**Product: tracked rice paddy weeding robot**

**Who needs it, and why**
- Rice growers who no longer spray, and cannot find hands to weed in the first weeks after planting.
- We are a young company. The first machines go to growers next season, who will set and repair them at the field's edge with hand tools.

**What it must do**
- Find the seedling rows, steer between them and stir the mud of the lanes.
- Cover 1,000 m² an hour, for six hours on a charge.
- Run on 48 V, with drives rated at 2 kW in all.
- Gain some charge by itself while it stands at a field without mains.

**The field**
- Rows are 300 mm apart; the robot straddles two.
- Seedlings up to 180 mm above the mud must pass beneath it.
- Leave 50 mm on each side of a row's middle unworked.
- Mud usually stands 50 mm above the hard pan, and anywhere from 0 to 100 mm.
- Working depth can be set from 35 to 55 mm, and holds within 10 mm.
- On the headland, everything that touches the mud, tracks apart, lifts 100 mm clear of it.

**Limits**
- 3.1 m long with its tools raised, 1.6 m wide, 1.4 m high.
- 360 kg ready to work; mean ground pressure under 20 kPa.
- Climbs a 15° field ramp, and holds there when stopped.

**Safety and environment**
- Stops from a button on the machine, or when the radio link is lost.
- A dead machine can be towed out.
- Mud, standing water, strong sun, washing down after work.

**Making it**
- 20 a year.
- The maker is a farm machinery shop that works in sheet and tube. It will not make moulds or dies for this product, and two fitters build each machine.

---

**1. What the field asks of the drives**

Three lanes of 300 mm make a strip 0.9 m wide. 1,000 m² an hour then needs 1,000 / (0.9 × 3,600) = 0.31 m/s. I allow 0.6 m/s, so that turns don't eat the hour.

The ramp at the full 360 kg takes 360 × 9.81 × sin 15° = 914 N, plus rolling drag.

Weeding should take about 650 W, an estimate still to be tested. Six hours are then 3.9 kWh. A 48 V, 100 Ah lithium iron phosphate pack holds 4.8 kWh.

**2. Tracks that fit between the rows**

- The rows lie 150 and 450 mm from the middle. A 150 mm belt centred at 310 leaves 85 mm to the inner row and 65 mm to the outer one.
- End wheels 800 mm apart give 2 × 0.8 × 0.15 = 0.24 m². At 360 kg that is 14.7 kPa.
- Driving an end wheel would be the simplest layout. Its axis lies 107 mm above the soles, so shaft and seals would run in the mud where it stands high, and a motor inboard of it would stand where the seedlings pass. The sprocket therefore goes to the top of a triangle, at 410 mm.
- Each side has two idlers and three road rollers: acetal wheels on aluminium hubs, with 6204 bearings behind cassette mud seals. The front idler slides 25 mm each way to tension the belt.

**3. Track drives above the water**

- Each side has a 500 W, 3,000 rpm motor, a 25:1 reducer and a 15:30 chain. That gives 1.6 N m × 50 × 0.85 = 68 N m at 60 rpm. One turn moves 600 mm of belt, hence 0.6 m/s.
- The sprocket's pitch radius is 95 mm, so two tracks pull 1.4 kN continuously and 2.8 kN at peak.
- The chain carries 135 N m / 0.061 m = 2.2 kN at peak. It also keeps belt tension off the reducer, because the 25 mm shaft has its own flange bearing on each side of the sprocket.
- Spring brakes of 2 N m hold 2 × 2 × 50 / 0.095 = 2.1 kN. They have a hand release for towing by the four eyes.

**4. A narrow chassis over the rice**

- Two 40 × 40 × 2 rails of S235 run 185 mm from the middle, their undersides at 270 mm.
- Battery, ballast and carrier load each rail with about 180 N m where it leaves the drive plate: 49 MPa standing, 147 MPa in a 3 g jolt. A 30 mm tube of the same wall would see 275 MPa, above the yield of 235.
- The covers' hem over the rows is at 264 mm, which is 214 mm above usual mud.
- The 42 kg battery sits low in the nose, with 30 kg of removable ballast ahead of it, to balance the weeder.

**5. Three separate weeders**

- One long rotor would cross both rows at axle height and cut them. One motor with a cross shaft higher up would work, but a jam in one lane would stop all three. Each lane gets a complete unit, clamped under a tool bar and changed as one.
- Each has a 300 W motor with a 16:1 reducer: 0.95 × 16 × 0.88 = 13 N m at 187 rpm. With 250 W each, all drives together would reach 1.87 kW, 6.5 % short of 2 kW. The motor sits high, and a 12:12 chain runs down inside the leg, which is a greased case of stainless sheet.
- Half a rotor runs on each side of the leg, with six screwed blades of 3 mm wear steel. At the 22 N m peak one tooth may take 22 / 0.095 = 230 N, about 710 MPa at its root. Mild steel would bend.
- The rotor driver limits each motor to 10 A, which holds that peak; its channels bear 12 A. At full load and 85 % efficiency the three motors draw 3 × 300 / (48 × 0.85) = 22 A, through a 30 A fuse.
- The hoods end 94 mm from the lane's middle, which leaves 56 mm to the row's middle.

**6. Depth on a single pivot**

- A parallel linkage would keep the weeder upright but doubles the arms and pivots. I use one pivot and a rocker skid of 250 mm radius right under the rotor's axis.
- From 0 to 100 mm of mud the frame tilts up to 12° from its usual working angle. The rocker then loses under 4 mm of depth; the end of a flat sole 200 mm long would dip 100 × sin 12° = 21 mm.
- Slots in the skid's stems set 30 to 60 mm.
- A 4 kN screw actuator carries the weeder, and the computer sets its stroke from the mud height read in front. Its foot rides in a 45 mm slot, so the skid can still lift the weeder over high ground.
- The shortest lever, at the top of the lift, is 74 mm. With 50 kg of weeder and mud about 0.4 m behind the pivot, it needs 50 × 9.81 × 0.4 / 0.074 = 2.7 kN. The tubes it twists are S355 with 3 mm walls.

**7. Feeling the rows before the tracks reach them**

- A camera sees rows from above, but glare on water can hide them. Two wire feelers touch the stems as well.
- Their tips meet the row about 0.67 m ahead of the tracks, 2 s at working speed. A preloaded spring yields at 0.48 N m / 0.333 m = 1.4 N at the tip.
- The feelers ride on a hinged carrier with two shoes. Inclinometers turn the carrier's angle into mud height.
- A 500 N actuator on a lever of at least 154 mm gives 77 N m to raise it. Its pin has a 30 mm slot, so the shoes float.

**8. Power, stops and wiring**

- Electronics sit in a box whose floor is at 610 mm, behind foam gaskets. Its side panels come off for service.
- Two 50 W solar panels stand above on a rack. They also set the overall width.
- Two stop buttons and the radio's watchdog act on a safety relay. It drops the contactor and the actuators' relay without the computer's help, and the brakes close.
- One conduit runs forward to a sealed sensor node and one back to the rotor driver, so few leads cross a moving joint.

**9. Making it**

- Steel frames: sawn square tube and laser-cut lugs, MIG welded, then powder coated.
- Covers: 1.5 mm sheet, cut and bent. The nose louvres use a standard form on the turret press.
- Legs, skids and shafts: stainless 304, because mud scours paint off.
- Shafts, wheel hubs, housings and wheels: turned. At 200 wheels a year, a mould is not justified.
- Bearing pads: bored in line after the leg is welded.
- Camera yoke: sintered PA12.
- Bought: gear motors, actuators, chains, belts, bearings, shaft seals, battery and electronic units; the control board is our own.

**10. Assembly and service**

1. Weld and coat the chassis and frames.
2. Fit the track frames, shafts, sprockets and belts; then the motors, chains and guards.
3. Set on the electronics box, slide in its tray, then fit the hood without its right cheek.
4. Mount portal, carrier and feelers.
5. Build the three weeding units on the bench, clamp them to the tool bar and hang the lift frame.
6. Fit rack, camera platform and solar panels.
7. Slide the battery in from the right, close the right cheek, hang the ballast and test the stops.

The battery comes out the same way: right ballast off, then the cheek with its eight screws and two leads, then the battery's clamp and its right rod. The left gear motor can only follow the battery out, which is the price of a narrow body. Spanners, hex keys and pliers for the chain's link do for this, but the 42 kg battery takes two people; the whole job is to be tried at a field's edge.

**11. Check against the brief**

| Target | Verdict |
|---|---|
| 1,000 m²/h | Met on speed: 0.31 m/s needed, 0.6 available; turning time to be tested |
| Six hours | To be tested; 3.9 of 4.8 kWh by estimate |
| 48 V, 2 kW | Met: 2 × 500 W for the tracks, 3 × 300 W for the rotors and 120 W for the actuators are 2.02 kW |
| Finding rows, steering | To be tested |
| Self-charging | Fitted, 100 W in full sun; daily yield to be tested |
| 180 mm seedlings | Met at usual mud: 214 mm. Missed where mud stands at 100: 164 mm, so the tallest leaves brush the hem there. The chassis must sit at least 16 mm higher on its tracks: 264 + 16 − 100 = 180 mm, and higher still by what the lugs sink into the pan, to be measured. The carrier rises with it; the lift must be set anew |
| 50 mm unworked | Met with the robot centred: 56 mm; only 6 mm is left for steering error. If the steering tests show more, rotors and hoods must become narrower |
| Depth 35 to 55 mm | Met on adjustment: 30 to 60 mm; beyond 50 mm the blades reach the pan in usual mud |
| Depth within 10 mm | Skid geometry under 4 mm; the lift's control to be tested. Mud lower than 28 mm is out of the shoes' reach, so its height is not read there; the carrier must swing farther down, until they reach the pan from the higher chassis, with their stays clear of the ballast |
| 100 mm lift | Met at usual mud: the shoes' stays, the carrier's lowest point, clear it by 130 mm, the blades by 218 mm. At 100 mm of mud the stays clear 80 mm: missed there. The higher chassis brings 16 of the missing 20 mm. For the other 4 the carrier must also swing farther up, its left inclinometer still clear of the sensor node; its lever and actuator have to be worked out for both ends |
| 3.1 × 1.6 × 1.4 m | Met: 2.75 × 1.40 × 1.27 m |
| 360 kg | Met by estimate: 280 kg; heavier pieces could bring 320. To be weighed |
| 20 kPa | Met: 11.4 kPa mean at 280 kg |
| 15° ramp | Met on drive and brake force: 914 N plus rolling drag, against 1.4 kN and 2.1 kN; grip to be tested |
| Stops, towing | Met in the circuit, brake releases and eyes; the rotors have no brake and run down in the mud, and a machine that dies at work is towed with its weeder down, which can catch on a bund. It needs a ratchet strap from the rack's rear end to the lift frame's horns, above the pivot, that holds the weeder up once the actuator's pin is drawn. It pulls with about 50 × 9.81 × 0.4 / 0.26 = 0.75 kN, for which the rack has to be checked. Clear of the mud, each rotor with its motor and 2 kg of clinging mud has about 0.05 kg m²; an estimated 1 N m of drag stops it in 0.05 × 19.6 / 1 = 1 s, to be timed before release |
| Mud and washing | Mud and standing water to be tested on the seals of wheels and rotors. Strong sun: the heat under the covers has to be worked out against the fan's flow. Washing missed: the fan and the nose louvres are open to the air, the rear vents' cowl from below, and must not be hosed directly. They need baffled cowls that keep a hose's jet out; their gaps have to be worked out for the fan's flow, and the cooling must then be tested |
| 20 a year, no moulds | Met on moulds: the wheels are turned, the camera yoke is sintered. Two fitters have 52 / 20 = 2.6 weeks for each machine; their hours have to be worked out |

At 45 mm depth in usual mud the blades pass only 5 mm above the pan, so deeper settings or thinner mud will make them scrape it. This stays open: the lift's control must hold them off the pan, and the buyer must say whether shallower work will do there.

To the buyer: the model that follows does not have the higher chassis, the carrier's wider swing, the weeder's strap and the baffled cowls yet. All of them hold up its release to growers.

design.py (build123d, millimetres) builds the pieces and their assembly, and ends with product, the parts list, where each made piece names the folder of its shop programs. Its other words: bodies: what moves as one, the first standing still; joins: how the copies of a body hold; joints: a tree, each at 0 in the pose drawn; stops: copies that meet at the end of a range; loops: pins that close a linkage; couples: gears, screws, belts and cables; springs: their two ends; cables: drawn only; order: each copy with the way it comes from, and how far; show: about six seconds of the product at work; window: a spring in windows of both bodies; digs: goes into the ground; yearly: how many are made in a year; spec: the ratings, loads, sizes and flows of such a product; drives: what moves each axis; tools: tool points with their payload. Part 1 of 6:

FILE: design.py
"""Tracked rice paddy weeding robot, 2 kW. The nose points to -x, the sprocket axis is at x = 0, and the left side is -y."""
import math

from build123d import *


SIDES = (-1, 1)  # left, right

# Chassis: welded square tube
WALL, TUBE_R, HEAVY_WALL = 2, 3, 3  # the heavy wall is for the tubes that the lift's actuator twists
BIG, MID, SMALL = 40, 30, 25  # stock tubes
RAIL_Y, RAIL_Z, RAIL_FRONT, RAIL_REAR = 185, 290, -515, 315
RAIL_TOP, RAIL_OUT = RAIL_Z + BIG / 2, RAIL_Y + BIG / 2
CROSS_X = (-495, -245, -110, 110, 295)
FLOOR_T = 1.5
FLOOR_Z = RAIL_TOP + FLOOR_T
NOSE_RAIL_Y, NOSE_BAR_X, NOSE_BAR_HALF = 85, -670, 240
HEIGHT_RAIL_Y, HEIGHT_RAIL_L, HEIGHT_HOLES = 160, 260, (390, 425, 460, 495, 530)
TAIL_Y, MAST_X, MAST_TOP, MAST_CROSS_Z, BRACE_ANGLE = 135, 640, 645, 560, 54
TAIL_END, TAIL_CROSS_X = MAST_X + MID / 2, 605
BRACE_L = (MAST_CROSS_Z - RAIL_TOP) / math.sin(math.radians(BRACE_ANGLE))
LUG_T, LUG_RISE, LUG_GAP, LUG_WRAP = 5, 25, 20, 23  # loaded lugs reach round three sides of their tube
DRIVE_PLATE_T, DRIVE_POST = 8, (10, 80)
PLATE_OUT = RAIL_OUT + DRIVE_PLATE_T
TOP_RAIL_FRONT, TOP_RAIL_Y = -100, PLATE_OUT - SMALL / 2
UPRIGHT_X = RAIL_REAR - SMALL / 2
EYE_T, EYE_Y = 8, (40, 70)  # eyes for towing and lashing, on the nose bar and on the tail cross

# Body
SKIN, PANEL = 1.5, 1.5  # thickness of the covers, and of the other sheet
NOSE_X, NOSE_HALF, NOSE_LIP, BODY_HALF, SEAM_X, BODY_REAR = -610, 125, 17, 340, -50, 349
HEM_Z, DECK_Z, ROOF_Z = 264, 610, 900
SHOULDER_X = NOSE_X + BODY_HALF - NOSE_HALF  # the cheeks run at 45 degrees
HOOD_REAR = SEAM_X - 0.5
SKIRT_IN = PLATE_OUT + PANEL
SKIRT_OUT = SKIRT_IN + SKIN
SKIRT_FRONT = NOSE_X + SKIRT_OUT - NOSE_HALF + SKIN * math.sqrt(0.5)
TOP_RAIL_Z = DECK_Z - SMALL / 2
SKIRT_SCREW, HOOD_SCREW, ELBOW_AT = (-400, RAIL_Z), (-80, TOP_RAIL_Z), (-277, 544)
UPRIGHT_MIDDLE, TOP_RAIL_MIDDLE = (FLOOR_Z + DECK_Z - SMALL) / 2, (TOP_RAIL_FRONT + RAIL_REAR) / 2  # their holes are symmetric, so they serve both sides
WALL_SCREWS = [(2 * TOP_RAIL_MIDDLE - HOOD_SCREW[0], TOP_RAIL_Z)] + [(UPRIGHT_X, UPRIGHT_MIDDLE + s * 70) for s in SIDES]
WALL_GROMMETS = ((-20, 565), (255, 470))
BACK_SCREW_Z, BACK_GLAND = [UPRIGHT_MIDDLE + s * 105 for s in SIDES], (-70, 560)
DECK_BOLT_X, DECK_REAR, DECK_LIP = [TOP_RAIL_MIDDLE + s * 125 for s in SIDES], BODY_REAR - SKIN - PANEL, 30
INNER_HALF = BODY_HALF - SKIN
FOAM_T, FOAM_GAP, FRAME_W, RIB_W = 3, 2, 24, 12  # the side panels squeeze their gaskets by a third
BOX_HALF = INNER_HALF - FOAM_GAP
SEAL_W, SEAL_SQUEEZE = 10, 3  # between hood and bulkhead
VENT_Y, VENT_Z, COWL, MAT_T = 180, 770, (194, 28, 180), 10  # the cowl's width, depth and height
COVER_LOW, COVER_HIGH = [(x, 626) for x in (-28, 85, 220)], [(-28, z) for z in (755, 878)]
RETURN_W, RETURN_Y, RETURN_Z = 24, BODY_HALF - 13, range(644, 880, 74)  # the side panels reach round the rear corners
ROOF_GLANDS = {25: [(145, 0)], 20: [(205, 0)], 16: [(265, y) for y in (-60, -20, 20, 60)]}  # thread: places
CAMERA_GLAND, CAMERA_DROP, CAMERA_PLUG = (-560, -30), ((-640, -10, 1125), (-625, -20, 990)), (7, 15, 34)  # where the camera's lead drops through the platform, and its plug there
LOUVRE_L, LOUVRE_W, LOUVRE_H, LOUVRE_Y, LOUVRE_Z, LOUVRE_PITCH, LOUVRE_ROWS = 76, 14, 7, 50, 690, 27, 6
NOSE_PANEL_HALF, NOSE_PANEL_Z = 122, FLOOR_Z + 1
FAN_AT, FAN, FAN_DEEP, FAN_PITCH, FAN_BORE = (215, 715), 127, 38, 113.3, 122  # along the cheek, height
BRACKET_AT, BRACKET_W, BRACKET_H, BRACKET_T, BRACKET_OUT, BRACKET_HOLES = (85, 793), 106, 83, 3, 24, [(a, b) for a in (-34, 34) for b in (24, 68)]
SEAT_X, SEAT_W, SEAT_TOP, SEAT_SLOPE, SEAT_L, INLET_DOWN, INLET_PCD = -125, 116, 886, 18, 115, 62, 76
TETHER_DOWN, CHEEK_SCREW = 9, (116, 470)
ISOLATOR_AT, STOP_AT = (-110, 830), (-200, 830)  # on the rear wall
FRONT_STOP_AT = (-370, 800)  # on the right side
HATCH_FRONT, HATCH_STEP, HATCH_TOP, HATCH_LAP, KNOB_AT, STUD_NECK, STUD_PLAY = -345, (-187, 752), 862, 16, (-322, 655), 8, 0.8
STUD_HEAD, HATCH_DROP, HATCH_EAR = 16, 10, (20, 22)  # the studs hang in keyholes, in ears of that half width and depth
HATCH_STUDS = [(x, z - HATCH_LAP - STUD_HEAD / 2) for x, z in ((-266, HATCH_TOP), (-136, HATCH_STEP[1]))]
PADS = [(-378, z) for z in (882, 745, 625)]
CHEEK_PAD = (110, 620)
CHEEK_POST, CHEEK_RIM = 40, 26  # the frame that the right cheek is screwed to, so that the battery comes out sideways
CHEEK_RIM_Z = ROOF_Z - SKIN - CHEEK_RIM / 2
SLANT_SCREWS, RIM_SCREW_X = [(22, 400), (22, 640), (22, CHEEK_RIM_Z), (220, CHEEK_RIM_Z)], (-330, -90)

# Battery and electronics
BATTERY_X, BATTERY, BATTERY_PAD = -370, (250, 340, 380), 5
BATTERY_Z = FLOOR_Z + PANEL + BATTERY_PAD
BATTERY_TOP = BATTERY_Z + BATTERY[2]
TRAY_X, TRAY, TRAY_T, ISOLATOR_H = 150, (316, 620), 3, 20
CABLE_WAY = 64
TRAY_Z = DECK_Z + PANEL + ISOLATOR_H + TRAY_T
TRAY_FEET = [(a, s * b) for s in SIDES for a, b in ((-140, 295), (140, 295), (0, 100))]
UNITS = {  # length, width, height; places on the tray; studs, power sockets and small sockets
    "Track driver": ((126, 90, 45), [(-79, -235), (-79, 235)], ((), ("motor", "supply"), ("brake", "encoder", "bus"))),
    "Computer": ((126, 110, 55), [(79, -220)], ((), (), ("camera", "board", "receiver", "whip"))),
    "Converter": ((110, 74, 35), [(79, -105)], ((), ("supply",), ("relay", "safety", "board"))),
    "Actuator relay": ((76, 40, 40), [(98, -38)], ((), (), ("supply", "lift", "coil", "front"))),
    "Safety relay": ((76, 66, 40), [(98, 24)], ((), (), ("contactor", "relay", "supply", "mirror", "inlet", "rear", "front", "board", "radio"))),
    "Solar charger": ((120, 75, 35), [(-79, 145)], ((), ("battery",), ("left", "right"))),
    "Contactor": ((56, 56, 62), [(-90, -120)], (("in", "out"), (), ("mirror", "coil"))),
    "Main fuse": ((84, 36, 32), [(-90, -62)], (("in", "charge", "out"), (), ())),
    "Charge fuse": ((76, 56, 32), [(-98, -4)], (("plus", "minus"), ("inlet", "solar"), ())),
    "Fuse block": ((110, 64, 35), [(-86, 66)], (("minus", "return", "contactor", "switched", "plus"), ("left", "right", "rotors", "converter"), ())),
    "Radio receiver": ((90, 50, 28), [(79, 255)], ((), (), ("right", "left", "board", "watchdog"))),
    "Actuator driver": ((90, 50, 28), [(79, 190)], ((), (), ("motor", "feedback", "bus", "supply"))),
}
UNIT_EAR, SOCKET_H, SOCKET_ROOM = 7, 8, 22
PLUS_BOOT, MINUS_BOOT, POWER_SOCKET, SMALL_SOCKET = 17, 14, (14, 26), (13, 12)  # plus studs are M8, minus studs M6
BOARD_AT, BOARD, BOARD_T, BOARD_RISE = (79, 100), (120, 80), 1.6, 10
BOARD_HOLES = [(a * (BOARD[0] / 2 - 5), b * (BOARD[1] / 2 - 5)) for a in SIDES for b in SIDES]
HEADERS = {"supply": (-38, 31, 12), "stop": (-12, 31, 9.9), "fan": (10, 31, 7), "radio": (33, 31, 10.9), "computer": (-38, -31, 10.9),  # place and height
           **{name: (x, -31, 9.2) for name, x in zip(("left", "right", "front", "rotors", "lift"), range(-20, 41, 15))}}

# Tracks
TRACK_Y, TRACK_W, TRACK_T, TRACK_LUG, TRACK_LINKS = 310, 150, 14, 18, 39
SPROCKET_Z, SPROCKET_TEETH, SPROCKET_T, SPROCKET_ROOT = 410, 10, 12, 88.5
WHEEL_D, WHEEL_W, WHEEL_X = 150, 70, (-360, -160, 40, 240, 440)  # an idler at each end, three road rollers between them
WHEEL_Z = TRACK_LUG + TRACK_T + WHEEL_D / 2
GROOVE_W, GROOVE_D = 36, 100
BEARING_IN, BEARING_OUT, BEARING_W = 20, 47, 14  # 6204-2RS
WHEEL_HUB_D, WHEEL_HUB_HALF, WEB_HALF, RIM_R, BEARING_Y = 56, 42, 28, 62, 15
WHEEL_SEAL = (25, BEARING_OUT, 12)
AXLE_SHORT, AXLE_RING, AXLE_GROOVE, AXLE_RING_Y = 0.3, (17.5, 1.5), (17.6, 2.1), 36  # an O-ring under each spacer, squeezed by 19 %
FRAME_T, OUTER_T, FRAME_GAP, FRAME_TOP, TIE_X = 6, 4, 88, 235, (-110, 130)
FRAME_IN, FRAME_OUT = TRACK_Y - FRAME_GAP / 2 - FRAME_T, TRACK_Y + FRAME_GAP / 2 + OUTER_T
BOSSES = [(x, z) for x in (-100, 100) for z in (256, 335)]
STRUT_SCREWS = [(x, z) for x in (-28, 28) for z in (160, 212)]
TOOLING_HOLES = ((-50, -80), (50, -80), (45, 100))  # hold the drive plate while its seat is bored
TAKE_UP, BLOCK_T, BLOCK_HALF, TENSION_X, TENSION_OUT, TENSION_L = 25, 15, 18, -305, 9, 80  # the idler goes back by the take-up to fit the track, and as far forward, 1.9 % of its length
SHAFT_D, SHAFT_IN, SHAFT_L, SHAFT_KEYS = 25, 132, 236, ((18, 25), (161, 40))  # keys: place along the shaft, length
HUB_Y, HUB_L, HUB_STEP, HUB_SCREW, HUB_KEYWAY, SEAL_SEAT = 268, 50, 36, 17, 15.8, 40
FLANGE_PITCH, DOWEL_AT, DOWEL = 70, 41, (6, 20)  # UCF205
FLANGE_HOLES = [(a * FLANGE_PITCH / 2, b * FLANGE_PITCH / 2) for a in SIDES for b in SIDES]

# Drives
CHAIN_PITCH, CHAIN_ROLLER, CHAIN_TOOTH = 12.7, 8.51, 7.2  # ISO 606 08B-1
SPROCKET_HUBS = {30: (50, 28, 16), 15: (45, 28, 16), 12: (35, 25, 14)}  # teeth: the hub's diameter, the whole length, the screw's distance from the teeth
KEYS = {14: (5, 5, 3, 2.3), 20: (6, 6, 3.5, 2.8), 25: (8, 7, 4, 3.3)}  # DIN 6885, shaft: width, height, depth in the shaft and in the hub
TRACK_CHAIN, ROTOR_CHAIN = (30, 15, 48), (12, 12, 58)  # teeth, teeth, links
TRACK_CHAIN_Y, MOTOR_Y, MOTOR_BRACKET_T, MOTOR_PAD_T = 160, 122, 6, 10
TRACK_MOTOR = dict(frame=90, spigot=(80, 4), pcd=100, screw=6, gear=95, body=90, motor=120, ratio=25, shaft=(20, 46), key=(27, 25))
ROTOR_MOTOR = dict(frame=60, spigot=(40, 3), pcd=52, screw=5, gear=75, body=80, motor=72, ratio=16, shaft=(14, 35), key=(19, 22))
MOTOR_FOOT, MOTOR_PAD = [(a, b) for a in (-56, 56) for b in (26, 52)], (75, 4, 72)
CHAIN_TAKE_UP = (-2, 8)  # every gear motor slides by this much to take up its chain
CHAIN_GUARD_TOP, CHAIN_GUARD_PAST, CHAIN_GUARD_GAP = 80, 85, 5  # above and beyond the shaft, and from the wall
CHAIN_GUARD_SCREWS = [(s * 60, 35) for s in SIDES]  # from the motor's axis

# The tracks sink to the paddy's hard pan. The feelers' shoes and the weeder's skids are both laid out for mud that stands this high above their soles
MUD_Z = 50

# Ballast
BALLAST_T, BALLAST_FRONT, BALLAST_REAR, BALLAST_UP, BALLAST_DOWN, BALLAST_TILT, PEG_COLLAR, PEG_FLATS = 20, -85, 190, 72, 95, 6, 5, 17
HANDLE_D, HANDLE_W, HANDLE_H, HANDLE_R, HANDLE_X = 10, 165, 62, 20, -35
COLLAR_D, COLLAR_L = 45, 22

# Front carrier
PORTAL_X, PORTAL_Y, PORTAL_FOOT, PORTAL_TOP, PORTAL_CROSS_Z, PORTAL_CROSS_HALF = -740, 108, 325, 725, (460, 530), 180
PORTAL_CROSS_X = PORTAL_X + (MID + BIG) / 2
POST_TOP, BEAM_AT, BEAM_FRONT, BEAM_REAR = 868, (-745, 835), (-866, 811), (-665, 822)
STAY_AT = (PORTAL_CROSS_X, PORTAL_CROSS_Z[1] + BIG / 2 + LUG_RISE)
CARRIER_Z, CROSSBAR_AT, CROSSBAR_HALF, LEVER_PIN, CARRIER_RANGE = 345, (-808, 307), 365, (-942, 416), (-3, 28)
SLEEVE_D, SLEEVE_L, BUSH = 20, 39, (12, 14, 15)
CARRIER_FLOAT = 30  # the actuator's pin runs in a slot, so that the shoes ride up over the mud
CARRIER_STOP, LEVER_HEEL = 30, (12, -4)  # the angle at which the levers' heels meet the portal; their faces, from its lower cross tube's underside
NODE_X, NODE_Y, NODE_Z, NODE, NODE_SCREWS = -820, -115, 472, (150, 105, 60), ((-80, 495), (-55, 495))
TILT_Y, TILT_SCREW = 90, 20
FEELER_Y, FEELER_SWING, FEELER_SLOPE, FEELER_L, FEELER_ROOT, FEELER_HALF, FEELER_T = 290, 30, 30, 230, 44, 20, 6
FEELER_Z = CROSSBAR_AT[1] - 26  # top of the feeler's plate
STOP_R, POST_R, STOP_PIN, PIN_DROP, BUMPER_D, BUMPER_H = 62, 34, 10, 25, 18, 16  # outboard of the feeler's pivot
SENSOR_PITCH, SENSOR_RISE = 40, 15
WIRE_D, WIRE_RUNS, WIRE_BEND, WIRE_R, WIRE_THREAD = 6, (100, 115), 26, 40, 22
WHISKER = (150, 20, 156)  # the wire's end turns back toward the row, 115 inward: angle, radius, run
SPRING_WIRE, SPRING_D, SPRING_TURNS, SPRING_PITCH, SPRING_PRELOAD = 2.5, 16, 4.75, 2.6, 20  # 24 N mm a degree: 0.48 N m hold the feeler at its centre
SPRING_CROSS, SPRING_BEND, SPRING_REACH, SPRING_TOP = 45, 6, 72, -7
CARRIER_ACTUATOR_D, ACTUATOR_L, ACTUATOR_ROD, ACTUATOR_EYE = 36, 285, 165, 19  # stroke 125, 305 between the pins when closed
SHOE_SCREWS, STAY_X, STAY_T, STAY_Y, SHOE_LUG_T = ((30, 40), (30, 16)), (18, 47), 10, 1, 10  # from the feeler's pivot
# A shoe runs 44 under its wire, and so far ahead of the carrier's pivot that its ramp lifts the carrier at any friction up to 0.7
SHOE_HEEL, SHOE_KNEE, SHOE_RAMP, SHOE_RISE, SHOE_W, SHOE_T, SHOE_Z = -150, -360, 105, 18, 60, 2, MUD_Z - FEELER_Z
BAND_AT, BAND_W, BAND_T = 85, 7.6, 1.8  # the tie round each feeler bar

# Weeder; its sizes are measured in the lift frame, from the pivot
LIFT_AT, LIFT_TILT, LIFT_RANGE = (655, 700), 22, (-24, 33)  # the blades' tips go from 60 below the tracks' soles to 270 above them
WORK_DEPTH = 45
ARM_FRONT, ARM_REAR, LIFT_CROSS_U, HANGER_U, HORN_PIN = -45, 325, 305, 40, (256, 126)
LIFT_BASE = (745, MAST_CROSS_Z)
LIFT_FLOAT, FLOAT_SLOPE, FLOAT_GAP, FLOAT_WASHER, FLOAT_SPACER = 45, 65, 45, 2, 12  # the actuator's foot rises in a slot, so that the weeder rides up by 18 degrees
LIFT_ACTUATOR_D = 40  # a size thicker than the carrier's, for the force at the top of the lift
TOOLBAR_U, TOOLBAR_W, TOOLBAR_HALF = HANGER_U + MID, -240, 480
DRIVER_AT, DRIVER, DRIVER_SCREW_W = (77, -82), (100, 125, 55), (-45, -120)
LANE, CLAMP, CLAMP_T, CLAMP_HOLES = 300, (45, 43), 6, [(a, b) for a in (-20, 20) for b in (-33, 33)]
FOOT_W = TOOLBAR_W - MID / 2

# One unit runs in each lane, and nothing crosses the rice lower than 300 above the mud. Its sizes are measured from the rotor's axis.
# Its leg is a chain case, with a gear motor on its right side, a cover on its left and half a rotor to each side
ROTOR_AT, LEG, LEG_T, LEG_FOOT, HEAD_T = (TOOLBAR_U, -635), (80, 46), 2, -40, 8
LEG_TOP, LEG_Y = FOOT_W - HEAD_T - ROTOR_AT[1], LEG[1] / 2
FILLER_Z, CHAIN_PLATE_T = 310, 5
CHAIN_WINDOW, CHAIN_LAP, CHAIN_COVER_T, CHAIN_GASKET_T, CHAIN_GASKET_GAP = (26, 60, 348), 18, 2, 1, 0.8  # half width, from, to; the gasket is squeezed by 20 %
CHAIN_COVER_SCREWS = [(s * 32, z) for s in SIDES for z in range(52, 357, 76)]  # none lies in the blades' way
PAD_HALF, PAD_T, PAD_BORE, HOUSING_SCREWS = 36, 6, 56, [(a * 25, b * 25) for a in SIDES for b in SIDES]
HOUSING_D, HOUSING_T, HOUSING_L, ROTOR_BEARING, ROTOR_BEARING_Y, ROTOR_SEAL = 84, 5, 17, (20, 42, 12), 22, (20, 35, 10)  # 6004
BEARING_FLOAT, JACKING_HOLES = 2, [(s * 33, 0) for s in SIDES]  # the left bearing locates the shaft, the right one floats
MOTOR_WINDOW, SLIDE_SCREWS, SLIDE_HALF, SLIDE_T = (29, 31), [(a * 24, b * 50) for a in SIDES for b in SIDES], 63, 6
GASKET_T, GASKET_GAP, JACK_T, JACK_GAP, JACK_L = 1.5, 1.2, 8, 8, 30  # the gasket is squeezed by 20 %
ROTOR_SHAFT_D, ROTOR_SHAFT_HALF, ROTOR_HUB_Y, ROTOR_PIN_Y, ROTOR_Y = 20, 80, 47, 68, 58
ROTOR_PLATE_T, ROTOR_FLAT, BLADES, BLADE_T, BLADE_REACH, BLADE_HALF, BLADE_SEAT_T, BLADE_SCREWS = 3, 78, 6, 3, 95, 29, 5, [(10, b) for b in (-13, 13)]
ROTOR_R = math.hypot(ROTOR_FLAT + BLADE_T, BLADE_REACH)
GUARD_HALF, GUARD_T, GUARD_TOP, GUARD_CREST, GUARD_END, GUARD_HEM, GUARD_FIN = 92, 2, 177, 60, 135, 40, (185, 95)
GUARD_LUG_T, GUARD_SCREWS = 6, [(a, 36) for a in (-48, 48)]
# The skid is a rocker right under the rotor's axis, so that the two rise alike: the depth changes by less than 3 within 10 degrees of the working tilt
SKID_DROP = ROTOR_R - WORK_DEPTH
WORK_TILT = math.degrees(math.acos((LIFT_AT[1] - MUD_Z - SKID_DROP) / math.hypot(*ROTOR_AT)) - math.atan2(ROTOR_AT[0], -ROTOR_AT[1]))
SKID_W, SKID_T, SKID_R, SKID_NOSE, SKID_HEEL, SKID_FLAT, TINE_L, TINE_SLOPE = 46, 4, 250, 30, 22, 12, 70, 55  # nose and heel are angles
SKID_ARM_T, STEM_T, STEM_X, STEM_HALF, SKID_TRAVEL = 8, 6, 76, 16, 30

# Rack, solar wings and sensor platform
RACK_Y, RACK_Z, RACK_FRONT, RACK_ARM, REST_Y, CAP_T = 120, 1080, -260, 375, 480, 8
POSTS = [(SEAM_X + PANEL + MID / 2, s * RACK_Y) for s in SIDES] + [(DECK_REAR - MID / 2, 0)]
RACK_LOW, RACK_TOP = RACK_Z - MID / 2, RACK_Z + MID / 2
WING_AT, WING, WING_TILT, HOLDER_END, HOLDER_SCREWS = (-55, 125, 1113), (790, 575, 30), 2, 230, (32, 200)
WING_BAR, WING_RIM, WING_BED = 46, 14, 1.5
WING_WALL, WING_FLANGE, WING_BAR_FLANGE = 1.5, 20, 60  # the frame is an open section; the mounting holes are in its rear flanges
HOLDER_T, HOLDER_GAP = 2, 2
HINGE_X, HINGE_AT = 160, (-17, 12)  # from the wing's inner, lower edge
TAB_X, TAB_ALONG, TAB_W, TAB_T, TAB_WAY = [x - WING_AT[0] for x, _ in POSTS[1:]], WING[1] / 2, 44, 3, 14  # where screws hold the wing down on the rack's arms
PLATFORM_FRONT, PLATFORM_REAR, PLATFORM_CROSS_X, PLATFORM_BOLT_X = -805, -180, (-792.5, -680, -500), (-240, -200)
PLATFORM_Z, PLATFORM_T, PROP_FOOT_T, PROP_SCREW = RACK_Z + SMALL / 2, 3, 4, 28
PLATFORM_Y = RACK_Y + MID / 2 - WALL - SMALL / 2  # the platform's rails lie against the outer walls of the rack's
STALK_X, STALK_TOP, CAMERA_Z, CAMERA_TILT, CAMERA_BACK, CAMERA_SCREWS = -858, 1261, 1240, 17, -38, (-42, -64)
RECEIVER_X, AERIAL_X = -70, 55

# Standard parts
PITCH = {3: 0.5, 4: 0.7, 5: 0.8, 6: 1, 8: 1.25, 10: 1.5, 12: 1.75, 16: 2}
CLEAR = {3: 3.4, 4: 4.5, 5: 5.5, 6: 6.6, 8: 9, 10: 11, 12: 13.5}
SPANNER = {3: 5.5, 4: 7, 5: 8, 6: 10, 8: 13, 10: 16, 12: 18, 16: 24}
NUT_H = {4: 3.2, 5: 4.7, 6: 5.2, 8: 6.8, 10: 8.4, 16: 14.8}
RIVET, RIVET_HEAD = {4: (6, 11), 5: (7, 12), 6: (9, 14), 8: (11, 16)}, 1  # countersunk rivet nuts: hole, length
WASHER_T, PLUG_DEEP = 1.6, 12
CLINCH = {3: (4.2, 6.3, 1.5), 4: (5.4, 7.9, 2), 5: (6.4, 8.7, 2), 6: (8.7, 11, 4)}  # shank, body, height

# Circlips DIN 472 42 and DIN 471 20
INTERNAL_CIRCLIP_T = 1.75  # ring thickness
INTERNAL_CIRCLIP_LUG = 5.9  # height of the lugs, across the ring
INTERNAL_CIRCLIP_B = 4.1  # ring's width opposite the gap
INTERNAL_CIRCLIP_HOLE = 2.5  # plier holes
INTERNAL_CIRCLIP_GROOVE = 44.5  # groove diameter
INTERNAL_CIRCLIP_GAP = 7.1  # gap between the lugs, fitted
EXTERNAL_CIRCLIP_T = 1.2  # ring thickness
EXTERNAL_CIRCLIP_LUG = 4  # height of the lugs, across the ring
EXTERNAL_CIRCLIP_B = 2.6  # ring's width opposite the gap
EXTERNAL_CIRCLIP_HOLE = 2  # plier holes
EXTERNAL_CIRCLIP_WIDE = 4  # width of a lug, along the ring
EXTERNAL_CIRCLIP_GROOVE = 19  # groove diameter
EXTERNAL_CIRCLIP_GAP = 3.6  # gap between the lugs, fitted
BORE_GROOVE_W, SHAFT_GROOVE_W = 1.85, 1.3

X, Y, Z = Vector(1, 0, 0), Vector(0, 1, 0), Vector(0, 0, 1)
ON_FLOOR = (Align.CENTER, Align.CENTER, Align.MIN)


def sin(degrees):
    return math.sin(math.radians(degrees))


def cos(degrees):
    return math.cos(math.radians(degrees))


def at(point, z=Z, x=None):
    """A place whose own z points along z."""
    return Location(Plane(origin=point, z_dir=z, x_dir=x if x is not None else Y if abs(Vector(z).normalized().X) > 0.9 else X))


def upright(x, y, z, thick):
    """The place of a plate that stands lengthwise, its middle at y."""
    return at((x, y + thick / 2, z), -Y, X)


def less(a, b):
    return a[0] - b[0], a[1] - b[1]


def box(x0, y0, x1, y1):
    return [(x0, y0), (x1, y0), (x1, y1), (x0, y1)]


def outline(points, r=0, holes=(), slots=(), windows=()):
    """A flat shape. A point may name its own corner radius; holes are (x, y, d), slots (x, y, travel, d, angle), windows outlines."""
    radius = {p[:2]: p[2] if len(p) > 2 else r for p in map(tuple, points)}
    corners = list(radius)
    if sum(a[0] * b[1] - a[1] * b[0] for a, b in zip(corners, corners[1:] + corners[:1])) < 0:
        corners.reverse()
    with BuildSketch() as shape:
        Polygon(*corners, align=None)
        for size in sorted(set(radius.values()) - {0}):
            fillet([v for v in shape.vertices() if any(radius[c] == size and math.dist(c, (v.X, v.Y)) < 1e-4 for c in corners)], size)
        for x, y, d in holes:
            with Locations((x, y)):
                Circle(d / 2, mode=Mode.SUBTRACT)
        for x, y, travel, d, angle in slots:
            with Locations((x, y)):
                SlotCenterToCenter(travel, d, rotation=angle, mode=Mode.SUBTRACT)
        for window in windows:
            add(outline(window, 6), mode=Mode.SUBTRACT)
    return shape.sketch


def holes(d, places, origin=(0, 0)):
    return [(*less(p, origin), d) for p in places]


def folded(points, thick, r):
    """The section of a bent sheet: one skin runs through the points, and the metal lies to its left. A point may name its own inner radius."""
    inner, points = [p[2] if len(p) > 2 else r for p in points], [p[:2] for p in points]
    ways = [(Vector(b) - Vector(a)).normalized() for a, b in zip(points, points[1:])]
    near, far = [], []
    for p, r, a, b in zip(points, inner, ways[:1] + ways, ways + ways[-1:]):
        q = Vector(p) + Z.cross(a + b) * (thick / (1 + a.dot(b)))
        turn = a.cross(b).Z
        radii = (0, 0) if abs(turn) < 1e-6 else (r + thick, r) if turn > 0 else (r, r + thick)
        near.append((*p, radii[0]))
        far.append((q.X, q.Y, radii[1]))
    return outline(near + far[::-1])


def bore(d, place, way=Z, deep=1000):
    """Cuts a hole in the part being built, deep to each side of its place."""
    with Locations(at(place, way)):
        Cylinder(d / 2, 2 * deep, mode=Mode.SUBTRACT)


def plate(thick, *shape, **cuts):
    """A flat piece on z = 0."""
    with BuildPart() as part:
        extrude(outline(*shape, **cuts), thick, dir=Z)
    return part.part


def tube(w, h, length, drilled=(), mitres=(0, 0), wall=WALL):
    """Square tube along z. Holes are (z, d, way): through both walls, or only the wall that way if a fourth entry says "one" or "sunk"."""
    with BuildPart() as part:
        with BuildSketch(Plane.XY.offset(-w)):
            RectangleRounded(w, h, TUBE_R - WALL + wall)
            RectangleRounded(w - 2 * wall, h - 2 * wall, TUBE_R - WALL, mode=Mode.SUBTRACT)
        extrude(amount=length + 2 * w)
        split(bisect_by=Plane((0, 0, 0), z_dir=(-sin(mitres[0]), 0, cos(mitres[0]))), keep=Keep.TOP)
        split(bisect_by=Plane((0, 0, length), z_dir=(-sin(mitres[1]), 0, cos(mitres[1]))), keep=Keep.BOTTOM)
        for z, d, way, *one in drilled:
            bore(d, Z * z + way * (w if one else 0), way, w)
            if "sunk" in one:
                with Locations(at(Z * z + way * (w / 2 - RIVET_HEAD), way)):
                    Cone(d / 2, d / 2 + 2 * RIVET_HEAD, 2 * RIVET_HEAD, align=ON_FLOOR, mode=Mode.SUBTRACT)
    return part.part


def rivet_seat(z, d, way):
    return [(z, RIVET[d][0], way, "sunk")]


def screw_way(z, d, way):
    """The head of a cap screw drops through the wall that way, and bears on the other one."""
    return [(z, 1.5 * d + 2, way, "one"), (z, CLEAR[d], -way, "one")]


def turned(profile):
    """A round piece about z, from its half section (radius, z)."""
    with BuildPart() as part:
        with BuildSketch(Plane.XZ):
            add(outline(profile))
        revolve(axis=Axis.Z)
    return part.part


def groove(d0, d1, z0, z1):
    """Cuts a groove about z in the part being built."""
    add(turned(box(d0 / 2, z0, d1 / 2, z1)), mode=Mode.SUBTRACT)


def ring(inside, outside, length, edge=0.0):
    """The half section of a sleeve on z = 0, its edges broken."""
    a, b = inside / 2, outside / 2
    if not edge:
        return box(a, 0, b, length)
    return [(a + edge, 0), (b - edge, 0), (b, edge), (b, length - edge), (b - edge, length), (a + edge, length), (a, length - edge), (a, edge)]


def bent_rod(d, first, bends):
    """Rod that starts along +z and is bent toward +x. A bend is (angle, radius, the run after it), and may add a turn about the rod before it."""
    with BuildPart() as part:
        with BuildLine() as path:
            here, heading, toward = Z * first, Z, X
            Line((0, 0, 0), here)
            for angle, r, run, *turn in bends:
                toward = toward.rotate(Axis((0, 0, 0), heading), sum(turn))
                centre, about = here + toward * r, Axis((0, 0, 0), heading.cross(toward))
                middle, end = (centre + (here - centre).rotate(about, a) for a in (angle / 2, angle))
                ThreePointArc(here, middle, end)
                heading, toward = heading.rotate(about, angle), toward.rotate(about, angle)
                here = end + heading * run
                Line(end, here)
        with BuildSketch():
            Circle(d / 2)
        sweep(path=path.line)
    return part.part


def chain_layout(n1, n2, links):
    """Centre distance, the angle of a gap in each sprocket, and the pins of a chain from the top of the first sprocket."""
    r1, r2 = (CHAIN_PITCH / 2 / sin(180 / n) for n in (n1, n2))
    a = 0
    for _ in range(20):
        run = (links - n1 * (0.5 + a / 180) - n2 * (0.5 - a / 180)) / 2
        span = run * CHAIN_PITCH / cos(a)
        a = math.degrees(math.asin((r1 - r2) / span))
    wrap, pins = n2 * (0.5 - a / 180), []
    for s in range(links):
        if s < run:
            pins.append(Vector(sin(a), cos(a)) * r1 + Vector(cos(a), -sin(a)) * s * CHAIN_PITCH)
        elif s < run + wrap:
            pins.append(Vector(span, 0) + Vector(0, r2).rotate(Axis.Z, -a - (s - run) * 360 / n2))
        elif s < 2 * run + wrap:
            pins.append(Vector(span + r2 * sin(a), -r2 * cos(a)) - Vector(cos(a), sin(a)) * (s - run - wrap) * CHAIN_PITCH)
        else:
            pins.append(Vector(0, -r1).rotate(Axis.Z, a - (s - 2 * run - wrap) * 360 / n1))
    return span, (90 - a, 90 - a + run * 360 / n2), pins  # the angles at which each sprocket has a gap


MOTOR_X, TRACK_GAPS, TRACK_PINS = chain_layout(*TRACK_CHAIN)
ROTOR_SPAN, ROTOR_GAPS, ROTOR_PINS = chain_layout(*ROTOR_CHAIN)
SLIDE_Z = ROTOR_SPAN + sum(CHAIN_TAKE_UP) / 2  # the middle of a rotor motor's travel


def bolt_square(motor):
    half = motor["pcd"] / 2 * math.sqrt(0.5)
    return [(a * half, b * half) for a in SIDES for b in SIDES]


def cheek(s, along, z, out=0):
    """A place on the outside of a slanted cheek: own x runs level, own y up."""
    k = math.sqrt(0.5)
    normal = Vector(-k, s * k, 0)
    return at(Vector(NOSE_X + along * k, s * (NOSE_HALF + along * k), z) + normal * out, normal, Z.cross(normal))


# ---------------------------------------------------------------- chassis


def make_main_rail():
    return tube(BIG, BIG, RAIL_REAR - RAIL_FRONT, rivet_seat(BATTERY_X - RAIL_FRONT, 8, Y))


def make_cross_member():
    return tube(BIG, BIG, 2 * RAIL_Y - BIG)


def make_nose_rail():
    return tube(BIG, BIG, RAIL_FRONT - NOSE_BAR_X - BIG / 2)


def make_nose_bar():
    return tube(BIG, BIG, 2 * NOSE_BAR_HALF)


def make_height_rail():
    return tube(MID, MID, HEIGHT_RAIL_L, [hole for z in HEIGHT_HOLES for hole in rivet_seat(z - RAIL_TOP, 8, -X)])


def make_tail_rail():
    return tube(BIG, BIG, TAIL_END - RAIL_REAR)


def make_tail_cross():
    return tube(BIG, BIG, 2 * TAIL_Y - BIG)


def make_mast_upright():
    return tube(MID, BIG, MAST_TOP - RAIL_TOP)


def make_mast_brace():
    return tube(MID, MID, BRACE_L, mitres=(BRACE_ANGLE - 90, BRACE_ANGLE))


def make_mast_cross():
    return tube(MID, MID, 2 * TAIL_Y - BIG, wall=HEAVY_WALL)


def make_mast_fork():
    return plate(LUG_T, [(-26, -122), (-4, -122), (20, -40, 20), (20, 20, 16), (-26, 20, 16)], 2, holes=[(0, 0, 12.3)])


def saddle(x):
    """The foot of a lug that sits on a tube whose middle is at (x, 0), from its +x side to its -x side."""
    half = MID / 2
    side = [(LUG_WRAP, half + 10), (LUG_WRAP, 3 - half, 2), (half + 0.2, 3 - half), (half + 0.2, half)]
    return [(x + a, *rest) for a, *rest in side] + [(x - a, *rest) for a, *rest in side[::-1]]


def make_lift_lug():
    pin, along, aside = Vector(0, LIFT_BASE[0] - MAST_X), Vector(-sin(FLOAT_SLOPE), cos(FLOAT_SLOPE)), Vector(cos(FLOAT_SLOPE), sin(FLOAT_SLOPE))
    head = [pin + along * a + aside * b for a, b in ((LIFT_FLOAT + 15, -15), (LIFT_FLOAT + 15, 15), (-15, 15))]
    middle = pin + along * LIFT_FLOAT / 2
    return plate(LUG_T, [*saddle(0), *[(p.X, p.Y, 12) for p in head]], slots=[(middle.X, middle.Y, LIFT_FLOAT, 10.3, 90 + FLOAT_SLOPE)])


def make_tow_eye():
    return plate(EYE_T, [(0, -BIG / 2), (48, -BIG / 2, 18), (48, BIG / 2, 18), (0, BIG / 2)], holes=[(28, 0, 20)])


def make_stay_lug():
    return plate(LUG_T, [(-13, -LUG_RISE), (13, -LUG_RISE), (13, 13, 12), (-13, 13, 12)], holes=[(0, 0, 10.3)])


def motor_pad_outline(s, grown=0):
    """A pad reaches from one cross member to the next, so the right one is longer."""
    half, near, far = MOTOR_PAD
    return box(-(half if s < 0 else round(CROSS_X[-1] - MOTOR_X)) - grown, near - grown, half + grown, far + grown)


def make_floor_pan():
    half = [(NOSE_X + 4, 119), (RAIL_FRONT + 3, PLATE_OUT), (-126, PLATE_OUT), (-126, RAIL_OUT - 0.5), (126, RAIL_OUT - 0.5), (126, PLATE_OUT), (RAIL_REAR, PLATE_OUT)]
    drains, pads = [(x, 0) for x in (-560, 0, 255)], [[(s * (MOTOR_X - x), s * (MOTOR_Y - y)) for x, y in motor_pad_outline(s, 0.15)] for s in SIDES]
    return plate(FLOOR_T, half + [(x, -y) for x, y in half[::-1]], 2, holes=holes(16, [(BATTERY_X, s * RAIL_Y) for s in SIDES]) + holes(12, drains), windows=pads)


def make_drive_plate():
    axis, top, (front, rear) = (0, SPROCKET_Z), DECK_Z - SMALL - SPROCKET_Z, DRIVE_POST
    shape = [(-125, -170), (125, -170), (125, -50), (rear, 60), (rear, top, 0), (front, top, 0), (front, 60), (-55, 60), (-125, -50)]
    bored = [(0, 0, SEAL_SEAT)] + holes(DOWEL[0], [(s * DOWEL_AT, 0) for s in SIDES])  # seat of a 25 x 40 x 7 shaft seal, H8, and the dowels that centre the flange unit on it
    return plate(DRIVE_PLATE_T, shape, 8, holes=bored + holes(CLEAR[10], FLANGE_HOLES) + holes(CLEAR[6], TOOLING_HOLES) + holes(CLEAR[12], BOSSES, axis))


def make_top_rail():
    nuts = [(x, 5, X) for x in (HOOD_SCREW[0], WALL_SCREWS[0][0])] + [(x, 6, Y) for x in DECK_BOLT_X]
    return tube(SMALL, SMALL, RAIL_REAR - TOP_RAIL_FRONT, [hole for x, d, way in nuts for hole in rivet_seat(x - TOP_RAIL_FRONT, d, way)])


def make_rear_upright():
    nuts = [(z, Y) for _, z in WALL_SCREWS[1:]] + [(z, X) for z in BACK_SCREW_Z]
    return tube(SMALL, SMALL, DECK_Z - SMALL - FLOOR_Z, [hole for z, way in nuts for hole in rivet_seat(z - FLOOR_Z, 5, way)])


def make_motor_pad():
    return plate(MOTOR_PAD_T, motor_pad_outline(-1), 6, holes=holes(8, MOTOR_FOOT))


def make_long_motor_pad():
    return plate(MOTOR_PAD_T, motor_pad_outline(1), 6, holes=holes(8, MOTOR_FOOT))


def make_skirt_pad():
    return plate(SKIRT_IN - RAIL_OUT, box(-22, -13, 22, 13), 3, holes=[(0, 0, 6)])


PEG = [(0, -10), (16.8, -10), (17.8, -9), (17.8, 0), (30, 0), (30, PEG_COLLAR), (10, PEG_COLLAR), (10, 41), (9, 42), (6.5, 42), (6.5, 45), (8, 45), (8, 88.5), (6.5, 90), (0, 90)]  # M16 at its end


def make_ballast_peg():
    with BuildPart() as part:
        add(turned(PEG))
        with Locations(*[(s * (PEG_FLATS / 2 + 5), 0, PEG_COLLAR) for s in SIDES]):
            Box(10, 20, 40, align=ON_FLOOR, mode=Mode.SUBTRACT)  # the flats keep the plates from swinging
    return part.part


def make_battery_tray():
    half = BATTERY[0] / 2 + 4
    with BuildPart() as part:
        extrude(Plane.XZ * folded([(-half, 35), (-half, 0), (half, 0), (half, 35)], PANEL, 2), BATTERY[1] / 2, both=True)
        extrude(outline(box(-60, -110, 60, 110), 10), PANEL, dir=Z, mode=Mode.SUBTRACT)
    return part.part


def make_battery_pad():
    return plate(BATTERY_PAD, box(-25, -160, 25, 160), 4)


def make_battery_clamp():
    return tube(SMALL, SMALL, 2 * RAIL_Y + 30, [(15, CLEAR[8], Y), (2 * RAIL_Y + 15, CLEAR[8], Y)])


def make_motor_bracket():
    high, (slack, tight) = SPROCKET_Z - RAIL_TOP - MOTOR_PAD_T, CHAIN_TAKE_UP
    with BuildPart() as part:
        extrude(Plane.YZ * folded([(-MOTOR_BRACKET_T, high + 52), (-MOTOR_BRACKET_T, 0), (66, 0)], MOTOR_BRACKET_T, 8), MOTOR_PAD[0] - 2, both=True)
        bore(TRACK_MOTOR["spigot"][0] + 0.4, (0, 0, high), Y)
        for x, z in bolt_square(TRACK_MOTOR):
            bore(CLEAR[6], (x, 0, high + z), Y)
        for x, z in CHAIN_GUARD_SCREWS:
            bore(5, (x, 0, high + z), Y)
        with BuildSketch():
            with Locations(*[(x + (slack + tight) / 2, y) for x, y in MOTOR_FOOT]):
                SlotCenterToCenter(tight - slack, CLEAR[8])
        extrude(amount=MOTOR_BRACKET_T, mode=Mode.SUBTRACT)
    return part.part


def chain_guard(s):
    """A hood over a track's chain, from the motor's axis: own x runs to the shaft, own y inward. It slides with the motor; the body's wall closes its outer side"""
    near, far, top, foot = -MOTOR_PAD[0] - 1, round(MOTOR_X) + CHAIN_GUARD_PAST, CHAIN_GUARD_TOP, FLOOR_Z + 5 - SPROCKET_Z
    (slack, tight), relief, notch, step = CHAIN_TAKE_UP, PANEL + 3, TRACK_MOTOR["frame"] / 2 + 2, foot + 22
    by_plate, by_wall = MOTOR_Y - RAIL_OUT + 2, MOTOR_Y - PLATE_OUT + CHAIN_GUARD_GAP
    post = sorted(round(MOTOR_X) - s * x for x in DRIVE_POST)
    with BuildPart() as part:
        extrude(Plane.XZ.offset(3) * folded([(far, foot), (far, top), (near, top), (near, foot + 34)], PANEL, 2), -by_plate - 3, dir=-Y)
        extrude(Plane.YZ.offset(near + relief) * folded([(PANEL, foot), (PANEL, top), (by_wall, top)], PANEL, 2), far - near - 2 * relief, dir=X)
        extrude(outline(box(post[0] + slack - 1, by_wall, post[1] + tight + 1, by_plate)), top, dir=Z, mode=Mode.SUBTRACT)
        pad = MOTOR_PAD[0] + tight + 3
        extrude(Plane.XZ * outline([(near, foot), (pad, foot), (pad, step), (notch, step), (notch, notch, 6), (-notch, notch, 6), (-notch, step), (near, step)]), PANEL, dir=Y, mode=Mode.SUBTRACT)
        for x, z in CHAIN_GUARD_SCREWS:
            bore(CLEAR[5], (x, 0, z), Y, 5)
    return part.part


def make_left_chain_guard():
    return chain_guard(-1)


def make_right_chain_guard():
    return chain_guard(1)


# ---------------------------------------------------------------- track units


def side_plate(thick, tower, drilled, more=()):
    front, rear, r = WHEEL_X[0] - TAKE_UP - 20, WHEEL_X[-1] + 28, 28
    shape = [(front, WHEEL_Z - r, 20), (rear, WHEEL_Z - r, 20), (rear, WHEEL_Z + r, 20), (190, FRAME_TOP), *tower, (-170, FRAME_TOP), (front, WHEEL_Z + r, 20)]
    windows = [[(-285, 132), (-140, 132), (-140, 212), (-160, 212)], [(160, 132), (385, 132), (185, 208), (160, 208)]]
    return plate(thick, shape, 10, holes=holes(CLEAR[10], [(x, WHEEL_Z) for x in WHEEL_X[1:]]) + drilled,
                 slots=[(WHEEL_X[0], WHEEL_Z, 2 * TAKE_UP, CLEAR[10], 0)], windows=[*windows, *more])


def make_inner_side_plate():
    return side_plate(FRAME_T, [(128, FRAME_TOP), (128, 358), (72, 358), (50, 280), (-50, 280), (-72, 358), (-128, 358), (-128, FRAME_TOP)], [], [box(-70, 132, 90, 190)])


def make_outer_side_plate():
    return side_plate(OUTER_T, [], holes(CLEAR[8], STRUT_SCREWS))


def make_track_tie():
    return tube(BIG, BIG, FRAME_GAP)


BOSS_L = FRAME_IN - PLATE_OUT
BOSS = [(0, 0), (14, 0), (15, 1), (15, BOSS_L - 0.5), (14.5, BOSS_L), (6, BOSS_L), (6, BOSS_L - 24), (5.1, BOSS_L - 24), (5.1, BOSS_L - 30), (0, BOSS_L - 33)]  # M12, 24 deep


def make_track_boss():
    return turned(BOSS)


def make_tension_lug():
    return plate(10, [(0, -16), (20, -16, 4), (20, 16, 4), (0, 16)], holes=[(TENSION_OUT, 0, 8)])


def make_tension_block():
    return plate(BLOCK_T, box(-BLOCK_HALF, -BLOCK_HALF, BLOCK_HALF, BLOCK_HALF), 3, holes=[(0, 0, CLEAR[10])])


def make_track_strut():
    foot = 142 - SPROCKET_Z
    half = [(46, foot, 6), (46, foot + 90, 15), (26, -110, 30), (26, -70, 15), (54, -54, 20), (54, 54, 20)]
    return plate(FRAME_T, half + [(-x, y, r) for x, y, r in half[::-1]], holes=[(0, 0, 40)] + holes(CLEAR[10], FLANGE_HOLES) + holes(CLEAR[8], STRUT_SCREWS, (0, SPROCKET_Z)))


def make_strut_rib():
    return plate(FRAME_T, [(0, 0), (6, 0), (17, 50, 10), (17, 170, 10), (6, 215), (0, 215)])


def wheel_profile():
    r, w, seat = WHEEL_D / 2, WHEEL_W / 2, (WHEEL_HUB_D - 0.09) / 2
    half = [(seat, WEB_HALF - 1), (seat + 1, WEB_HALF), (RIM_R - 4, WEB_HALF), (RIM_R, w), (r - 3, w), (r, w - 3), (r, GROOVE_W / 2), (GROOVE_D / 2, GROOVE_W / 2)]
    return half + [(a, -b) for a, b in half[::-1]]


def make_track_wheel():
    return turned(wheel_profile())  # pressed over the hub's knurl, which keys it when the sun has slackened the fit


def wheel_hub_profile():
    r, end, seat = WHEEL_HUB_D / 2, WHEEL_HUB_HALF, (BEARING_OUT - 0.015) / 2
    half = [(21, BEARING_Y), (seat, BEARING_Y), (seat, end - 1), (seat + 0.5, end), (r - 1, end), (r, end - 1)]
    return half + [(r, -WEB_HALF), (r + 1.5, -WEB_HALF), (r + 1.5, -WEB_HALF - 3), (r, -WEB_HALF - 3)] + [(a, -b) for a, b in half[::-1]]


def make_wheel_hub():
    return turned(wheel_hub_profile())  # N7 seats, each for a 6204 bearing and a 25 x 47 x 12 cassette seal; the room between them is packed with grease


def axle_profile():
    end, neck = FRAME_GAP / 2 - AXLE_SHORT, BEARING_Y
    half = [(0, end - 31), (4.25, end - 28.5), (4.25, end - 23), (5, end - 23), (5, end), (9.3, end), (10, end - 0.7), (10, neck), (12.5, neck)]  # M10, 23 deep
    return half + [(a, -b) for a, b in half[::-1]]


AXLE_GROOVES = [(s * AXLE_RING_Y - AXLE_GROOVE[1] / 2, s * AXLE_RING_Y + AXLE_GROOVE[1] / 2) for s in SIDES]


def make_wheel_axle():
    """It ends short of the side plates, so that its bolts (30 N m) clamp spacers and inner rings against its neck."""
    with BuildPart() as part:
        add(turned(axle_profile()))  # 20 k6 for the bearings
        for span in AXLE_GROOVES:
            groove(AXLE_GROOVE[0], BEARING_IN + 1, *span)  # ISO 3601 O-ring 17.5 x 1.5
    return part.part


SPACER = ring(BEARING_IN + 0.04, WHEEL_SEAL[0], FRAME_GAP / 2 - BEARING_Y - BEARING_W, 0.4)


def make_wheel_spacer():
    return turned(SPACER)  # carries the seal's sleeve, and clamps the bearing's inner ring; the axle's O-ring seals its bore


def shaft_profile(d, length):
    r = d / 2 - 0.01
    return [(0, 0), (r - 1.3, 0), (r, 3), (r, length - 3), (r - 1.3, length), (0, length)]


def make_track_shaft():
    with BuildPart() as part:
        add(turned(shaft_profile(SHAFT_D, SHAFT_L)))  # 25 h7 for the flange units
        for place, length in SHAFT_KEYS:
            with BuildSketch(Plane((SHAFT_D / 2 - 4, 0, place), x_dir=Z, z_dir=X)):
                SlotOverall(length, 8)  # DIN 6885 key 8 x 7
            extrude(amount=5, mode=Mode.SUBTRACT)
    return part.part


HUB = [(13.2, 0), (24, 0), (25, 1), (25, HUB_STEP), (22, HUB_STEP), (22, HUB_L - 0.5), (21.5, HUB_L), (13.2, HUB_L), (12.51, HUB_L - 0.7), (12.51, 0.7)]


def make_sprocket_hub():
    with BuildPart() as part:
        add(turned(HUB))
        extrude(outline(box(0, -4, HUB_KEYWAY, 4)), HUB_L, dir=Z, mode=Mode.SUBTRACT)  # DIN 6885 key 8 x 7
        bore(8, (25, 0, HUB_SCREW), X, 12)
    return part.part


def make_track_sprocket():
    with BuildPart() as part:
        with BuildSketch():
            Circle(SPROCKET_ROOT)
            with PolarLocations(0, SPROCKET_TEETH):
                add(outline([(84, -11), (101, -5.5, 3), (101, 5.5, 3), (84, 11)]))
            with PolarLocations(56, 5):
                Circle(17, mode=Mode.SUBTRACT)  # lets the mud through
            Circle(22.15, mode=Mode.SUBTRACT)
        extrude(amount=SPROCKET_T)
    return part.part

# ---------------------------------------------------------------- body


def side_wall(more):
    shape = [(-290, 305), (RAIL_REAR + PANEL, 305), (RAIL_REAR + PANEL, DECK_Z), (-105, DECK_Z), (-105, 530), (-290, 345)]
    cuts = [(0, SPROCKET_Z, 46)] + holes(CLEAR[10], FLANGE_HOLES, (0, -SPROCKET_Z)) + holes(32, BOSSES[1::2]) + holes(CLEAR[5], (HOOD_SCREW, *WALL_SCREWS))
    return plate(PANEL, shape, 2, holes=cuts + more)


def make_left_wall():
    return side_wall(holes(25, WALL_GROMMETS))


def make_right_wall():
    return side_wall([])


def make_back_wall():
    screws = [(s * TOP_RAIL_Y, z) for s in SIDES for z in BACK_SCREW_Z]
    return plate(PANEL, box(-PLATE_OUT, RAIL_TOP + 0.5, PLATE_OUT, DECK_Z), 2, holes=holes(CLEAR[5], screws) + holes(16.3, [(s * BACK_GLAND[0], BACK_GLAND[1]) for s in SIDES]))


def make_deck():
    with BuildPart() as part:
        section = folded([(-BOX_HALF, DECK_LIP), (-BOX_HALF, 0), (BOX_HALF, 0), (BOX_HALF, DECK_LIP)], PANEL, 2)
        extrude(Plane.YZ.offset(SEAM_X) * section, DECK_REAR - SEAM_X, dir=X)
        for x, z in COVER_LOW:
            bore(CLINCH[5][0], (x, 0, z - DECK_Z), Y)
        for x in DECK_BOLT_X:
            for s in SIDES:
                bore(CLEAR[6], (x, s * TOP_RAIL_Y, 0))
        for x, y in TRAY_FEET:
            bore(CLINCH[6][0], (TRAY_X + x, y, 0))
        bore(CABLE_WAY, (TRAY_X, 0, 0))
    return part.part


BULKHEAD_LIP, BOX_TOP = 40, ROOF_Z - SKIN
RIB_Z = BOX_TOP - FRAME_W - 6


def make_bulkhead():
    """Its web is welded to the deck, and carries the rack's front posts out to the top rails."""
    low, high = DECK_Z + DECK_LIP + 1, BOX_TOP
    with BuildPart() as part:
        extrude(Plane.XY.offset(low) * folded([(BULKHEAD_LIP, BOX_HALF), (0, BOX_HALF), (0, -BOX_HALF), (BULKHEAD_LIP, -BOX_HALF)], PANEL, 2), high - low, dir=Z)
        extrude(Plane.YZ * outline(box(4 - BOX_HALF, DECK_Z + PANEL, BOX_HALF - 4, low)), PANEL, dir=X)
        for x, z in COVER_HIGH:
            bore(CLINCH[5][0], (x - SEAM_X, 0, z), Y)
        for y0, y1 in ((-305, -160), (-80, 80), (160, 305)):  # ways for the air and the cables
            extrude(Plane.YZ * outline(box(y0, low + 30, y1, high - 30), 15), PANEL, dir=X, mode=Mode.SUBTRACT)
    return part.part


def make_rear_wall():
    vents = [(VENT_Y + s * 50, VENT_Z + z, 70, 6, 0) for s in SIDES for z in range(-70, 71, 20)]
    nuts = holes(CLINCH[5][0], [(s * RETURN_Y, z) for s in SIDES for z in RETURN_Z])
    return plate(PANEL, box(-BOX_HALF, DECK_Z, BOX_HALF, BOX_TOP), 2, holes=holes(22.3, (STOP_AT, ISOLATOR_AT)) + nuts, slots=vents)


def make_vent_cowl():
    """Open only downward."""
    half, deep = COWL[0] / 2, COWL[1]
    with BuildPart() as part:
        extrude(folded([(0, -half), (deep, -half), (deep, half), (0, half)], PANEL, 2), COWL[2], dir=Z)
    return part.part


def make_cowl_lid():
    return plate(PANEL, [(0, -COWL[0] / 2), (COWL[1], -COWL[0] / 2, 3.5), (COWL[1], COWL[0] / 2, 3.5), (0, COWL[0] / 2)])


def make_filter_mat():
    return plate(MAT_T, box(4 - COWL[0] / 2, 6 - COWL[2] / 2, COWL[0] / 2 - 4, COWL[2] / 2 - 6), 4)  # open-celled, glued at its rim


def make_door_frame():
    """With the lips of deck and bulkhead it makes one flat face round the side opening."""
    front, low, x, z = SEAM_X + BULKHEAD_LIP, DECK_Z + DECK_LIP, DECK_REAR - FRAME_W, BOX_TOP - FRAME_W
    return plate(PANEL, [(front, BOX_TOP), (DECK_REAR, BOX_TOP), (DECK_REAR, low), (x - 10, low), (x, low + 10), (x, z, 6), (front, z)])
